Hello,

We process 150 mm silicon wafers and need an open wafer cassette for carrying, storing and rinsing them, 25 at a time. We expect to use 10,000 a year.

The wafers are 0.675 mm thick with a 57.5 mm flat, which may face any way. Pockets follow SEMI E1: 4.7625 mm pitch (±0.05), the first 14.53 mm (±0.15) from the H-bar end, first to last 114.3 mm (±0.25), all at room temperature. Pocket roots are 1.5 to 1.9 mm wide and, from the wafer's centre up, 151 to 153.5 mm apart. Neighbouring wafers must never touch.

The cassette stands with the wafers upright, or on its H-bar end on a tool stage. The stage guides take a crossbar up to 4.2 mm thick, centred 95.5 mm above the feet. There the wafers must lie level within 0.3 degrees, for a robot blade 2 mm thick. A lifting comb comes up from below and needs 80 mm clear between the feet. We also tip a full cassette into an empty one of the same design, mouth to mouth, so the two must line up by themselves.

It must fit a box 200 mm wide, 160 mm along the stack and 200 mm high, and weigh under 550 g empty. Wafers stay at least 10 mm above the bench. Loaded, it must not tip before 20 degrees. Staff press on a top edge with 100 N and squeeze the sides with 100 N, which must not pinch a wafer. Anything that sticks out gets 50 N knocks. We will make gripper jaws and a clip-on handle to suit your design.

It sees deionised water, isopropanol, mild detergent and 120 °C, and must drain. Charge must leak away gently: 10^5 to 10^12 ohms per square.

A plastics moulder will make it. He can run a mould with up to four slides, and has nobody for assembly work.

Regards,
Wafer handling

## Design

Heights (z) are from the soles of the feet, x is from the middle plane, and y runs along the stack.

**1. What the wafers and the handling ask**

A wafer weighs about 28 g (177 cm² x 0.0675 cm x 2.33 g/cm³), so 25 weigh 0.7 kg, or 7 N. That is small. Hands set the strength: 100 N on a top edge, 100 N across the sides and 50 N on small projections. Accuracy sets the rest, because a robot finds every pocket from the H-bar end.

**2. One piece, or plates and combs**

Two toothed sides screwed between two end plates would need simpler moulds. But each joint adds its error to the 14.53 mm, holds rinse water and needs an assembler. I make the whole cassette as one moulding. At an assumed two minutes a shot, 10,000 take about 330 hours, so one cavity is enough.

**3. A material that is stiff when warm and leaks charge**

- Polypropylene creeps too much at 120 °C.
- PFA stands the heat and the liquids, but it insulates and is soft. I estimate that a 100 N grip moves the side wall 0.5 mm at a modulus of 4 GPa. At PFA's 0.6 GPa that becomes 3.3 mm, and a wafer has only 1.0 mm of side play.
- PEEK ESD, with carbon fibre, softens only above 143 °C, resists the listed liquids and is dissipative. I choose it, bare as moulded.

**4. Seating a wafer by its rim and leaving the bottom open**

A trough across the bottom would block the comb. Instead, each side has a sloping floor at 51 degrees, tangent to the rim at x = 75 sin 51° = 58.3. Below about 39 degrees the contact would move inside the runner's inner face at x 46.8. Each floor presses on a wafer with 0.27 / (2 cos 51°) = 0.21 N, and only the rim touches.

The seated centre is at z 93.5, so the wafer's lowest point is 18.5 mm above the bench. The runners leave 93.6 mm between them for the comb.

**5. Pockets that hold a wafer even by its flat**

At the wafer's centre the roots are 152 mm apart, which gives 1.0 mm of play a side. With its flat to one side and its rim against the other, a wafer reaches only 69.3 - 1.0 = 68.3 mm from the middle. The tooth noses reach in to x 64.2, so about 4 mm of wafer stays in the pocket. A pocket 7 mm deep would end at x 69 and let the flat out; these are 11.8 mm deep.

The teeth are wedges; beside the wafer's centre they are 2 mm thick at the nose and about 3.2 mm at the root. Their tops slope inward and carry a ridge with a 0.3 mm radius, so that a rim coming down off-pitch slides into one pocket or the other.

**6. Draft against level wafers**

The core that forms the pockets leaves through the open top, so the flanks need draft. I use 0.5 degrees. Drafted all the way, they would give a wafer on the stage no level seat, so a land 6 mm long beside its centre has none. Above the land the pocket opens out. Small bevels bring each root back to size: 1.55 mm at the land and 1.85 mm at the rail.

The price is more lean when the wafers stand upright.

Roots that opened to the full 153.5 mm and 1.9 mm at the rail would leave nothing for moulding spread, and 0.2% of shrinkage error alone is 0.3 mm. I stop at 152.8 mm and 1.85 mm. Of the 0.7 mm in hand, 0.3 mm is for shrinkage and 0.2 mm for each side wall to bow outward; the width has 0.05 mm in hand at either limit. This leaves the roots only atan(0.4/79.5) = 0.3 degrees of draft, but the core touches them just at the bands, which are short.

**7. Side walls that drain but stop the wafer**

Closed walls would hold liquid at the pocket roots and add about 44 g (50 slits of 87.5 x 2.2 x 3.3 mm at 1.4 g/cm³). I open the roots as upright slits. A slit 1.55 mm wide would let a 0.675 mm wafer slide out through the side, so bands cross the slits. The lower one, at z 91.5 to 95.5, lies on the wafer's widest line. Another at z 128 to 133 ties the teeth higher up, with more at the knee and under the rail.

A short fourth row of slits above the floors, openings at the rear corners and a groove behind the web let water out.

**8. The H-bar end as the datum**

Two struts carry the cassette on the stage; their edges lie 14.53 mm from the middle of the first pocket. The crossbar is under 4.2 mm thick outside its root fillets and centred at z 95.5. Its nose stops 1.2 mm short of the stage, so it locates the cassette but never carries it.

The web behind it is only 25 mm high, from z 82.5 to 107.5. Above it the opening flares from 93.6 to 132 mm, which gives the robot room under wafer 1. The blade has 4.7625 - 0.675 = 4.1 mm between level wafers.

**9. Lining up mouth to mouth**

A separate frame could align two cassettes, but it is one more thing to clean. I put two pins on the left rail and two holes at the mirror places on the right, so that any cassette fits an inverted copy. The 4.2 mm collars enter 4.5 mm holes with 0.15 mm of play a side. Four pads, 0.5 mm above the rails, are the stop.

**10. Places to take hold**

- The rails overhang the side walls by 9.3 mm for fingers. With 100 N at the edge over a 20 mm finger width, the root sees 100 x 9.3 / (20 x 2.7² / 6) = 38 MPa.
- A flat lug under each rail locates the handle. With 50 N at its tip: 50 x 8.4 / (7.4 x 2.8² / 6) = 43 MPa.
- A pin's neck, 2.8 mm thick, sees 50 x 2.2 / (π x 2.8³ / 32) = 51 MPa.
- Flanges on the upper rear corners are for the gripper.

The material's strength is near 100 MPa at room temperature but much lower at 120 °C; the supplier's hot value must be set against these sums. Radii of 1.2 mm at the lugs and 0.6 mm at the pins ease the roots. Those of the rails and flanges are still sharp in the model and need radii before release.

**Making**

- *Mould:* one cavity, with a ribbed core from above, a cavity plate for the feet and four slides.
- *Core:* pockets and inner faces widen upward, with no undercut inside.
- *Side slides:* these form the slits and lugs. The tooth backs thin outward, and the two middle bands are 1 mm higher on the inside at each edge, so the steel draws out.
- *End slides:* these form the web, crossbar, struts and rear wall.
- *Walls:* mostly 2 to 4 mm, for even cooling. The rear wall is 0.4 mm thinner along its middle, against bowing.
- *Gates:* one at the rear end of each runner, away from seats and datum.
- *Shrinkage:* 1.2% is allowed in the steel. To hold 114.3 ±0.25 mm it must be known within 0.2%, so the compound is fixed before the steel is cut.

**Bought parts and assembly**

There are no bought parts and nothing is joined. The order of work is:

1. Dry the compound, mould, draw the slides and strip the body off the core.
2. Cut off the gates and remove any flash from the pockets.
3. Gauge the pockets from the H-bar end, then try a wafer and a master cassette.
4. Wash, dry and bag.

**Check against the brief**

| Target | Verdict |
|---|---|
| Pitch, first pocket, first to last | Met as drawn: 4.7625, 14.53 and 114.3 mm; tolerances to be tested on mouldings |
| Root width and spacing | Met as drawn: 1.55 to 1.85 mm, and 152 to 152.8 mm; spread and bowing to be tested on mouldings |
| Flat facing any way | Met: about 4 mm of a seated wafer stays in the pocket |
| Neighbours never touch | Missed by estimate: 0.26 mm apart when leaning together, but if their flats face the teeth some 13° above centre, each top leans about 0.17 mm further and they can touch; the flanks must change (see weak spots) |
| Crossbar | Met: under 4.2 mm over the outer 2.8 mm, clear of the root fillets, at z 95.5 |
| Level within 0.3° | Missed with the flat to one side: estimate 0.4°, or 1° if the flat is turned some 13° toward the open top; otherwise to be tested, estimate 0.14° |
| Blade 2 mm | Met: 4.1 mm between level wafers, 2.8 mm at the rim beside one that lies 1° off (75 x tan 1° = 1.3 mm less) |
| Comb 80 mm | Met: 93.6 mm |
| Mouth-to-mouth fit | Met as drawn: 0.15 mm of play a side at the collars; to be tested on mouldings |
| Box 200 x 160 x 200 mm | Met: 177.8 x 143.4 x 181.5 mm over the pins |
| Under 550 g | Met: 490 g |
| 10 mm above bench | Met: 18.5 mm, or 17.3 mm if the flat faces a floor and the wafer slides 1.0 mm aside (1.0 x tan 51° = 1.2 mm lower); on the H-bar end 14.53 - 0.9 - 1.3 = 12.3 mm, with the first wafer down on its flank and 1° off level |
| No tipping before 20° | Met: atan(49/100) = 26° on the feet and atan(47/72) = 33° on the H-bar end, with the mass taken at z 100 |
| 100 N grip, no pinching | To be tested; estimate 0.5 mm of 1.0 mm |
| 100 N press, 50 N knocks | To be tested once the rail and flange roots have radii; 38 to 51 MPa by hand, without notch effect |
| 120 °C, liquids, draining | Material suits; draining to be tested |
| 10^5 to 10^12 ohms per square | To be tested on mouldings |
| Four slides, no assembly | Met |
| 10,000 a year | Met with one cavity, if the cycle holds |

Weak spots, all still open; the first is still in the model and must be put right before release:

- Upright wafers lean more because of the draft, and on the stage a wafer with its flat to one side lies about 0.4° off level, or 1° if the flat is turned some 13° toward the open top (0.26 mm over 15.4 mm of flank). The flanks need a longer land and less taper from root to nose, both to be worked out for 0.3° and for upright neighbours that stay apart, with the flat at any angle; the core may then be harder to draw.
- The flow fronts meet in the middle of the crossbar and of the rear wall, where the material is weaker. Its strength there under a 50 N knock must be worked out, and the gates moved if it falls short.
- Post junctions reach about 5.5 mm and may sink. They must be thinned if that would reach the strut edges.
- At 120 °C the stack grows by about 0.5 mm (114.3 x 100 K x 45 x 10^-6), so a hot cassette must cool before the robot unloads it. I have yet to ask the buyer whether the process allows that wait.

design.py (build123d, millimetres) builds the pieces and their assembly, and ends with product, the parts list, where each made piece names the folder of its shop programs. Its other words: bodies: what moves as one, the first standing still; order: each copy with the way it comes from, and how far; carries: the load of its use; yearly: how many are made in a year; spec: the ratings, loads, sizes and flows of such a product.

FILE: design.py
"""Open cassette for 25 wafers of 150 mm: one moulding, upright on its runners, the H-bar end toward -y."""
from itertools import pairwise
from math import cos, radians, sin, tan

from build123d import *


WIDTH, HEIGHT = 177.8, 176
LEAN = tan(radians(0.5))  # draft of the faces that the core forms
DRAFT = 0.2  # draft over a short face, and the smallest step, in mm
EDGE_R, COVE_R = 0.8, 1.2  # outside edges; inside corners that carry load
FAR = 200  # reach of the cuts that go right through

# Wafer slots to SEMI E1, for SEMI M1 wafers of 150 mm
WAFER_D, POCKETS, PITCH, FIRST_POCKET = 150, 25, 4.7625, 14.53
WAFER_Z, SEAT_ANGLE = 93.5, radians(51)  # a seated wafer's centre; the sloping pocket floors are tangent to its rim
LAND = 6  # beside that centre the flanks have a short seat without draft, on which a wafer lies level
# A pocket's root: its place, its width (1.5 to 1.9 in the standard) and the reach of the bevel between it and the flank
TOE_ROOT, KNEE_ROOT, LAND_ROOT, MOUTH_ROOT = (44, 1.7, 1), (72.5, 1.55, 1), (76, 1.55, 0.05), (76.4, 1.85, 0.45)
FLANK_GAP = 1.7  # between the two flanks at the land's root
# The core's draft thins a tooth from the knee to the rail; the bevels keep each root in size
NOSE_X, NOSE_T = 65.2, 2  # a tooth's nose at the land: it reaches past the flat of a wafer that lies against the far side
TOE_DEPTH, TOE_T = 8, 0.8  # the nose at the runner
TOOTH_TOP_Z, TOOTH_TOP_R, END_RIB_Z = 172, 6, 54
CREST_ANGLE, CREST_R, CREST_DEPTH = radians(25), 0.3, 5  # the ridge on a tooth's top

# Side walls
SIDE_X, KNEE_R = 79.6, 2.5
BANDS, TOP_BAND_Z, KNEE_BAND_Z = [(91.5, 95.5), (128, 133)], 163, 66.5
BAND_FLARE = 1  # a band is so much higher on the inside, at each edge
FLOOR_X, FLOOR_T = 66.5, 3.4  # the pocket floors end here, under a fourth row of slits; their thickness along x

# Runners
TRACK_X, RUNNER_X, FOOT_Z = 46.8, 50.4, 13  # inner face, outer face, top of the tapered foot
RUNNER_Z = 33.5  # where the outside begins to slope
SOLE_X, SOLE_R, HEEL_R = (47.6, 50.1), 1, 2.5
GROOVE_Y, GROOVE_DEPTH = -61.4, 1.4  # drain behind the web

# Top rails; the pins and holes mate with those of an inverted cassette of the same make
RAIL_Z, RAIL_T, RAIL_R, RAIL_BEVEL = 175.5, 2.8, 2, 1.2
RAIL_END_X, RAIL_END_Y, RAIL_CLIP_Y = 82.4, 70.5, 55.5
PAD_STEP_Y, PAD_INSET = 63, 0.6
PIN_X, PIN_Y, HOLE_D, HOLE_MOUTH_D = 78.5, 66.7, 4.5, 5.3
COLLAR_D, COLLAR_H, PIN_D, PIN_H, PIN_ROOT_R = 4.2, 2.5, 2.8, 5.5, 0.6
LUG_X, LUG_Y, LUG_Z, LUG_T, LUG_H = 88, -58.2, 166.9, 2.8, 7.4

# Corner posts
POST_X, POST_Y, POST_TIP = 69.8, 61.5, (78.9, 61.2, 1.5)  # inside corner; round outer edge of the end flank
WALL_X, POST_Z, REAR_POST_Z = 66, 53, 58  # inner face; lower ends, the rear ones over the drain openings
CORNER_X = 64.3  # the inner face slants in to meet the nose of the end flank
STRUT_X = (67.4, 69.6)  # the edge that stands on a tool's stage
NOTCH_Y, NOTCH_Z = 64.3, (163, 170)
FLANGE_T = 2.3
FRONT_FLANGE = (70.9, 96)  # outer edge, lower end
REAR_FLANGE = (78.3, 101.5)  # a robot's pickup flange

# End plates
WEB_Y, WEB_T = -65.8, 2.6  # front of the web at the floor
WEB_Z, WEB_TIP_Z, WEB_COVE_Z, OPENING_R = (82.5, 107.5), 160, (54, 153), 2.5
BAR_Y, BAR_Z, BAR_H, BAR_ROOT_R = -70.5, 95.5, 4.2, 1.2  # crossbar; it clears the stage by 1.2, for guides to take it
REAR_Z, REAR_GUSSET = (32, 156), 5.5
DRAIN_X = 57  # the floor ends here at each rear drain opening
DRAIN_Z = 52.5  # the rear wall's edge turns outward here, over that opening
REAR_T, REAR_THINNING = 3.7, 0.4  # at the foot, and less along the middle against bowing

STACK = POCKETS * PITCH / 2  # middle of the two end ribs
END = FIRST_POCKET + (POCKETS - 1) * PITCH / 2  # both end faces, square to the stack and to the pads
BURIED_X = sum(STRUT_X) / 2  # plates and flanges end inside the posts
RAIL_UNDERSIDE = Plane((BURIED_X, 0, RAIL_Z - RAIL_T), z_dir=(-LEAN, 0, 1))


def floor_z(x):
    return WAFER_Z - WAFER_D / 2 / cos(SEAT_ANGLE) + x * tan(SEAT_ANGLE)


KNEE_Z, LAND_Z = floor_z(KNEE_ROOT[0]), (WAFER_Z - LAND / 2, WAFER_Z + LAND / 2)
ROOTS = [(floor_z(TOE_ROOT[0]), *TOE_ROOT), (KNEE_Z, *KNEE_ROOT), *((z, *LAND_ROOT) for z in LAND_Z), (HEIGHT, *MOUTH_ROOT)]
FLARE = (PITCH - FLANK_GAP - NOSE_T) / (LAND_ROOT[0] - NOSE_X)  # a tooth thickens by this for each mm from its nose


def root_x(z):
    (z0, x0, *_), (z1, x1, *_) = next(pair for pair in pairwise(ROOTS) if z <= pair[1][0])
    return x0 + (x1 - x0) * (z - z0) / (z1 - z0)


def slope_x(z):
    """The outside of a side wall, below its knee."""
    return RUNNER_X + (SIDE_X - RUNNER_X) * (z - RUNNER_Z) / (KNEE_Z - RUNNER_Z)


def flank_draft(z):
    """What the draft has taken off each flank, counted from the land."""
    return LEAN * (z - min(max(z, LAND_Z[0]), LAND_Z[1]))


def corner_x(z):
    return CORNER_X + (z - POST_Z) * LEAN


def wall_x(z):
    return WALL_X + (z - POST_Z) * LEAN


def track_x(z):
    return TRACK_X + (z - FOOT_Z) * LEAN


def web_y(z):
    return WEB_Y - z * LEAN


def rear_y(z):
    return END - REAR_T + z * LEAN


def profile(plane, *points):
    """A face on the plane through points (u, v), or (u, v, radius) where the corner is round."""
    with BuildSketch() as outline:
        with BuildLine():
            Polyline([p[:2] for p in points], close=True)
        make_face()
        for u, v, radius in (p for p in points if len(p) == 3):
            fillet(outline.vertices().sort_by_distance((u, v, 0))[0], radius)
    return plane * outline.face()


def both_sides(*points):
    """One half of an outline, followed by its mirror image."""
    return [*points, *((-p[0], *p[1:]) for p in reversed(points))]


def tooth_section(z, x, gap, bevel):
    """A wedge with a round nose and a round back, thickest at the pocket's root."""
    thick, back = PITCH - gap, min(slope_x(z) - 3 * DRAFT, SIDE_X - DRAFT)
    if z < KNEE_Z:
        wedge = [(x - TOE_DEPTH, TOE_T), (x - bevel, thick - DRAFT)]
    else:
        wedge = [(u, NOSE_T + FLARE * (u - NOSE_X) - 2 * flank_draft(z)) for u in (NOSE_X + FLARE * flank_draft(z), x - bevel)]
    flank = [*wedge, (x, thick), (back - thick / 4, 0.6 * thick)]
    with BuildSketch() as section:
        with BuildLine():
            rear, front = (Polyline([(u, side * t / 2) for u, t in flank]) for side in (1, -1))
            TangentArc(rear @ 0, front @ 0, tangent=-(rear % 0))
            TangentArc(rear @ 1, front @ 1, tangent=rear % 1)
        make_face()
    return Pos(Z=z) * section.face()


def tooth():
    """A divider from the runner to the rail. Its top slopes inward and is ridged, to steer a wafer's rim into the pocket on either side."""
    start_x, half = NOSE_X - NOSE_T / 2 + flank_draft(TOP_BAND_Z) - DRAFT, CREST_DEPTH * tan(CREST_ANGLE)
    apex = CREST_R - CREST_R / sin(CREST_ANGLE)
    with BuildLine(Plane.XZ) as crest:
        FilletPolyline((start_x, TOP_BAND_Z), (start_x, TOOTH_TOP_Z), (SIDE_X, RAIL_Z - 2 * DRAFT), radius=TOOTH_TOP_R)
    groove = profile(Plane((start_x, 0, TOP_BAND_Z), (0, 1, 0), (0, 0, -1)), (0, apex, CREST_R),
                     *both_sides((half, apex + CREST_DEPTH), (half, -TOOTH_TOP_R)))
    with BuildPart() as divider:
        loft([tooth_section(*root) for root in ROOTS], ruled=True)
        sweep(groove, crest.wire(), mode=Mode.SUBTRACT)
    return divider.part


def end_rib():
    """The outer divider of the first and the last pocket, cut back flush with its post above the slope."""
    with BuildPart() as divider:
        add(tooth())
        extrude(profile(Plane.XZ, (0, END_RIB_Z), *((corner_x(z) - DRAFT / 2, z) for z in (END_RIB_Z, FAR)), (0, FAR)), PITCH, both=True, mode=Mode.SUBTRACT)
    return divider.part


def runner_outline():
    """From the inner face round the sole to the foot of the slope."""
    return [(TRACK_X, FOOT_Z), *((x, 0, SOLE_R) for x in SOLE_X), (RUNNER_X, FOOT_Z), (RUNNER_X, RUNNER_Z)]


def runner():
    lip_z = FOOT_Z + (floor_z(TRACK_X) - FOOT_Z) / (1 - LEAN * tan(SEAT_ANGLE))
    top_z, front_y = floor_z(RUNNER_X), WEB_Y + WEB_T / 2
    with BuildPart() as foot:
        extrude(profile(Plane.XZ.offset(-front_y), *runner_outline(), (RUNNER_X, top_z), (track_x(lip_z), lip_z)),
                END - HEEL_R - front_y, dir=(0, 1, 0))
        with BuildSketch(Plane.XY.offset(FOOT_Z)), Locations((TRACK_X + GROOVE_DEPTH, GROOVE_Y)):
            Rectangle(PITCH, PITCH, align=Align.MAX)
        extrude(amount=top_z - FOOT_Z, taper=-0.5, mode=Mode.SUBTRACT)
    return foot.part


def floor():
    """The sloping wall on which the wafers seat, from end plate to end plate, with the drain opening cut out of its rear corner."""
    top_z, drain_z, front_y = floor_z(FLOOR_X), floor_z(DRAIN_X), WEB_Y + WEB_T / 2
    with BuildPart() as seat:
        extrude(profile(Plane.XZ.offset(-front_y), (RUNNER_X, RUNNER_Z), (FLOOR_X + FLOOR_T - DRAFT, top_z - DRAFT, EDGE_R / 2),
                        (FLOOR_X, top_z), (RUNNER_X, floor_z(RUNNER_X))), END - HEEL_R - front_y, dir=(0, 1, 0))
        extrude(profile(Plane.XZ.offset(-STACK), (DRAIN_X, drain_z), (SIDE_X, drain_z - 1), (SIDE_X, FAR), (DRAIN_X, FAR)),
                FAR, dir=(0, 1, 0), mode=Mode.SUBTRACT)
    return seat.part


def bands():
    """Strips that tie the teeth together and close the pockets' roots: at the knee, two that stop a wafer sideways, and one under the rail."""
    under_z, lead_z = KNEE_Z - EDGE_R, RAIL_Z - RAIL_BEVEL
    outlines = [[(root_x(under_z - DRAFT), under_z - DRAFT), (slope_x(under_z), under_z), (SIDE_X, KNEE_Z, KNEE_R), (SIDE_X, KNEE_BAND_Z),
                 *((root_x(z), z) for z in (KNEE_BAND_Z + DRAFT, KNEE_Z))],
                *([(SIDE_X, low), (SIDE_X, high), *((root_x(z), z) for z in (high + BAND_FLARE, low - BAND_FLARE))] for low, high in BANDS),
                [(SIDE_X, TOP_BAND_Z), (SIDE_X, RAIL_Z), *((root_x(z), z) for z in (lead_z, TOP_BAND_Z - BAND_FLARE))]]
    with BuildPart() as strips:
        for outline in outlines:
            extrude(profile(Plane.XZ, *outline), STACK, both=True)
    return strips.part


def rail():
    """The flange on top of a side wall, with a raised pad at each end on which the other cassette seats."""
    half = [(STACK, SIDE_X), (STACK, BURIED_X), (RAIL_END_Y, BURIED_X), (RAIL_END_Y, RAIL_END_X, RAIL_R), (RAIL_CLIP_Y, WIDTH / 2, RAIL_R)]
    pad_x, pad_y = RAIL_END_X - PAD_INSET, RAIL_END_Y - PAD_INSET
    pad = [(BURIED_X, STACK), (SIDE_X, STACK), (SIDE_X, PAD_STEP_Y), (pad_x, PAD_STEP_Y), (pad_x, pad_y, RAIL_R - PAD_INSET), (BURIED_X, pad_y)]
    with BuildPart() as flange:
        extrude(profile(Plane.YX.offset(-RAIL_Z), *both_sides(*half)), RAIL_T, dir=(0, 0, -1))
        split(bisect_by=RAIL_UNDERSIDE)
        rim = [e for e in flange.edges() if e.center().X > SIDE_X + DRAFT or abs(e.center().Y) > PIN_Y]
        fillet([e for e in rim if abs(e.tangent_at().Z) < 0.5], EDGE_R / 2)
        extrude(profile(Plane.XY.offset(RAIL_Z), *pad), HEIGHT - RAIL_Z, dir=(0, 0, 1))
        mirror(about=Plane.XZ)
    return flange.part


def cove(plate_y, way, low, high, slant=0):
    """The fillet between a post and the face of an end plate that looks along way."""
    leg, sunk = COVE_R + DRAFT, 0.02
    outline = [(-leg, 0), (0, 0, COVE_R), (slant, leg), (leg, leg), (leg, -1), (-leg, -1)]
    with BuildPart() as corner:
        loft([profile(Plane.XY.offset(z), *((wall_x(z) + sunk + u, plate_y(z) + way * (v - sunk), *r) for u, v, *r in outline))
              for z in (low, high)], ruled=True)
    return corner.part


def post(foot_z, plate_y, lip_y, flange_x, flange_z):
    """A corner: the end flank, turning into a short notched wall that ends in an outward flange."""
    low, high = NOTCH_Z
    wall = [profile(Plane.XY.offset(z), (corner_x(z), STACK + 1.5), (corner_x(z), STACK), (POST_TIP[0], STACK), POST_TIP, (POST_X, POST_Y, EDGE_R),
                    (STRUT_X[1], END), (STRUT_X[0], END), (wall_x(z), plate_y), (wall_x(z), NOTCH_Y - 1)) for z in (foot_z, HEIGHT)]
    flange = profile(Plane.XY.offset(flange_z), (BURIED_X, END), (flange_x, END, EDGE_R), (flange_x, END - FLANGE_T + DRAFT, EDGE_R),
                     (BURIED_X, END - FLANGE_T))
    slope = profile(Plane.XZ, (BURIED_X, foot_z), (slope_x(foot_z + DRAFT), foot_z + DRAFT), (SIDE_X, KNEE_Z, KNEE_R), (SIDE_X, low),
                    (FAR, low), (FAR, 0), (BURIED_X, 0))
    notch = profile(Plane.YZ, (END + 1, low - DRAFT), (NOTCH_Y, low, EDGE_R), (NOTCH_Y, high, EDGE_R), (lip_y, high + DRAFT, EDGE_R),
                    (lip_y, FAR), (END + 1, FAR))
    with BuildPart() as corner:
        loft(wall, ruled=True)
        extrude(flange, low - flange_z, dir=(0, 0, 1))
        for cut in (slope, notch):
            extrude(cut, FAR, both=True, mode=Mode.SUBTRACT)
    return corner.part


def plate_outline(sill_z, *edge):
    """An end plate: its lower opening, the end of the runner, then up the slope and the post to its own top edge."""
    return profile(Plane.XZ, *both_sides((track_x(sill_z), sill_z, OPENING_R), *runner_outline(), *edge))


def h_end():
    """The web, flared above for the robot's blade, and the crossbar that indexes the cassette on a stage."""
    low, high = WEB_Z
    root_y, nose = web_y(BAR_Z) + DRAFT / 2, BAR_H / 2 - DRAFT
    bar = both_sides((BAR_H, root_y + 1), (BAR_H, root_y), (BAR_H / 2, root_y, BAR_ROOT_R), (nose, BAR_Y, nose - DRAFT))
    with BuildPart() as web:
        extrude(plate_outline(low, (BURIED_X, POST_Z + 2 * DRAFT), (BURIED_X, WEB_TIP_Z), (WALL_X, WEB_TIP_Z), (TRACK_X, high, OPENING_R)), FAR, both=True)
        extrude(profile(Plane.YZ, (web_y(-1), -1), (web_y(-1) + WEB_T, -1), (web_y(FAR) + WEB_T, FAR), (web_y(FAR), FAR)),
                FAR, both=True, mode=Mode.INTERSECT)
        front, back = web.faces().sort_by(SortBy.AREA)[-2:].sort_by(Axis.Y)
        fillet(front.edges() + [e for e in back.edges() if e.bounding_box().min.Z > BAR_Z], EDGE_R)
        extrude(profile(Plane.ZY.shift_origin((0, 0, BAR_Z)), *bar), BURIED_X, both=True)
    return web.part


def rear_plan(z):
    return profile(Plane.XY.offset(z), (0, rear_y(z) + REAR_THINNING), *both_sides((TRACK_X - 1, rear_y(z)), (BURIED_X, rear_y(z)), (BURIED_X, END)))


def rear_wall():
    low, high = REAR_Z
    drain_z, top_z = floor_z(DRAIN_X), high + REAR_GUSSET
    drain = [(slope_x(drain_z), drain_z), (slope_x(drain_z), DRAIN_Z, OPENING_R), (BURIED_X, REAR_POST_Z - DRAFT)]
    with BuildPart() as wall:
        extrude(plate_outline(low, *drain, (BURIED_X, top_z), (wall_x(high), top_z), (wall_x(high) - REAR_GUSSET, high, OPENING_R)), FAR, both=True)
        loft([rear_plan(-1), rear_plan(HEIGHT)], ruled=True, mode=Mode.INTERSECT)
        fillet(wall.faces().sort_by(Axis.Y)[-1].edges(), EDGE_R / 2)
        heel = profile(Plane.YZ, (END + DRAFT, low), (END - DRAFT, -DRAFT, HEEL_R), (0, -1), (FAR, -1))
        extrude(heel, FAR, both=True, mode=Mode.SUBTRACT)
    return wall.part


def lug():
    """A tab that swells into the top band on both sides."""
    foot = LUG_T / 2 + COVE_R + DRAFT / 2
    plan = both_sides((foot, PIN_X), (foot, SIDE_X), (LUG_T / 2, SIDE_X, COVE_R), (LUG_T / 2 - DRAFT, FAR / 2))
    with BuildPart() as tab:
        extrude(profile(Plane.YX.shift_origin((0, LUG_Y, 0)), *plan), FAR, both=True)
        extrude(profile(Plane.ZX.shift_origin((0, 0, LUG_Z)), *both_sides((LUG_H / 2, PIN_X), (LUG_H / 2 - DRAFT, LUG_X, COVE_R))),
                FAR, both=True, mode=Mode.INTERSECT)
        fillet([e for e in tab.edges() if e.center().X > SIDE_X + DRAFT and abs(e.tangent_at().Y) < 0.9 and
                (abs(e.tangent_at().Z) < 0.9 or e.center().X > LUG_X - 1)], EDGE_R / 2)
    return tab.part


def side_wall():
    with BuildPart() as side:
        with GridLocations(0, PITCH, 1, POCKETS - 1):
            add(tooth())
        with Locations((0, -STACK), (0, STACK)):
            add(end_rib())
        split(bisect_by=Plane((TRACK_X, 0, FOOT_Z), z_dir=(1, 0, -LEAN)))
        add([bands(), runner(), floor(), rail(), lug(),
             post(REAR_POST_Z, END - 1, RAIL_END_Y, *REAR_FLANGE), cove(rear_y, -1, REAR_POST_Z, REAR_Z[1]),
             post(POST_Z, -WEB_Y, END, *FRONT_FLANGE).mirror(Plane.XZ), cove(web_y, -1, *WEB_COVE_Z, slant=0.5),
             cove(lambda z: web_y(z) + WEB_T, 1, *WEB_COVE_Z, slant=-0.2)])
    return side.part


def make_cassette():
    foot = COLLAR_D / 2 + PIN_ROOT_R + DRAFT / 2
    pin = profile(Plane.XZ, (0, -DRAFT), (foot, -DRAFT), (foot, 0), (COLLAR_D / 2, 0, PIN_ROOT_R), (COLLAR_D / 2 - 0.05, COLLAR_H, PIN_ROOT_R),
                  (PIN_D / 2, COLLAR_H + 0.8, COVE_R), (PIN_D / 2 - 0.1, PIN_H, 1.2), (0, PIN_H))
    with BuildPart() as cassette:
        add(side_wall())
        mirror(about=Plane.YZ)
        add([h_end(), rear_wall()])
        with Locations((PIN_X, -PIN_Y, HEIGHT), (PIN_X, PIN_Y, HEIGHT)):
            CounterSinkHole(HOLE_D / 2, HOLE_MOUTH_D / 2, 2 * RAIL_T, 90)
        for y in (-PIN_Y, PIN_Y):
            revolve(Pos(-PIN_X, y, HEIGHT) * pin, Axis((-PIN_X, y, 0), (0, 0, 1)))
    return cassette.part


if __name__ == "__main__":
    assembly = Compound(children=[
        Location() * make_cassette(),  # Cassette-1
    ])

product = {
    "name": "150 mm wafer cassette",
    "yearly": 10000,
    "pieces": {"Cassette": {"folder": "cassette", "material": "PEEK ESD", "finish": "#1c1c20 plastic"}},
    "bodies": {"cassette": ["Cassette-1"]},
    "order": [{"put": ["Cassette-1"]}],
    "carries": [{"on": ["Cassette-1"], "newtons": 7}],  # 25 wafers, which bear on the 50 pocket floors, as one load
    "spec": {"wafer": WAFER_D, "size": [WIDTH, 2 * END, HEIGHT + PIN_H], "grams": 490, "range_c": [5, 120], "celsius": [5, 120],
             "mates": [["Cassette-1", "wafer slots 150"],
                       ["Cassette-1", "H-bar end on a stage", [0, -END, WAFER_Z], [0, -1, 0]],
                       ["Cassette-1", "transfer pins and holes of a like cassette", [0, 0, HEIGHT], [0, 0, 1]]],
             "loads": [{"on": "Cassette-1", "newtons": 100, "way": [0, 0, -1], "at": [WIDTH / 2 - 3, 0, RAIL_Z]},  # a hand on a rail
                       {"on": "Cassette-1", "newtons": 100, "way": [-1, 0, 0], "at": [SIDE_X, 0, BANDS[1][0]]},  # a grip on a side wall
                       {"on": "Cassette-1", "newtons": 50, "way": [0, 1, 0], "at": [LUG_X - 1, LUG_Y, LUG_Z]},  # a finger's push on a lug
                       {"on": "Cassette-1", "newtons": 50, "way": [1, 0, 0], "at": [-PIN_X, -PIN_Y, HEIGHT + PIN_H - 1]}],  # and on a pin
             "wetted": ["Cassette-1"], "meets": ["deionised water", "isopropanol"]},
}
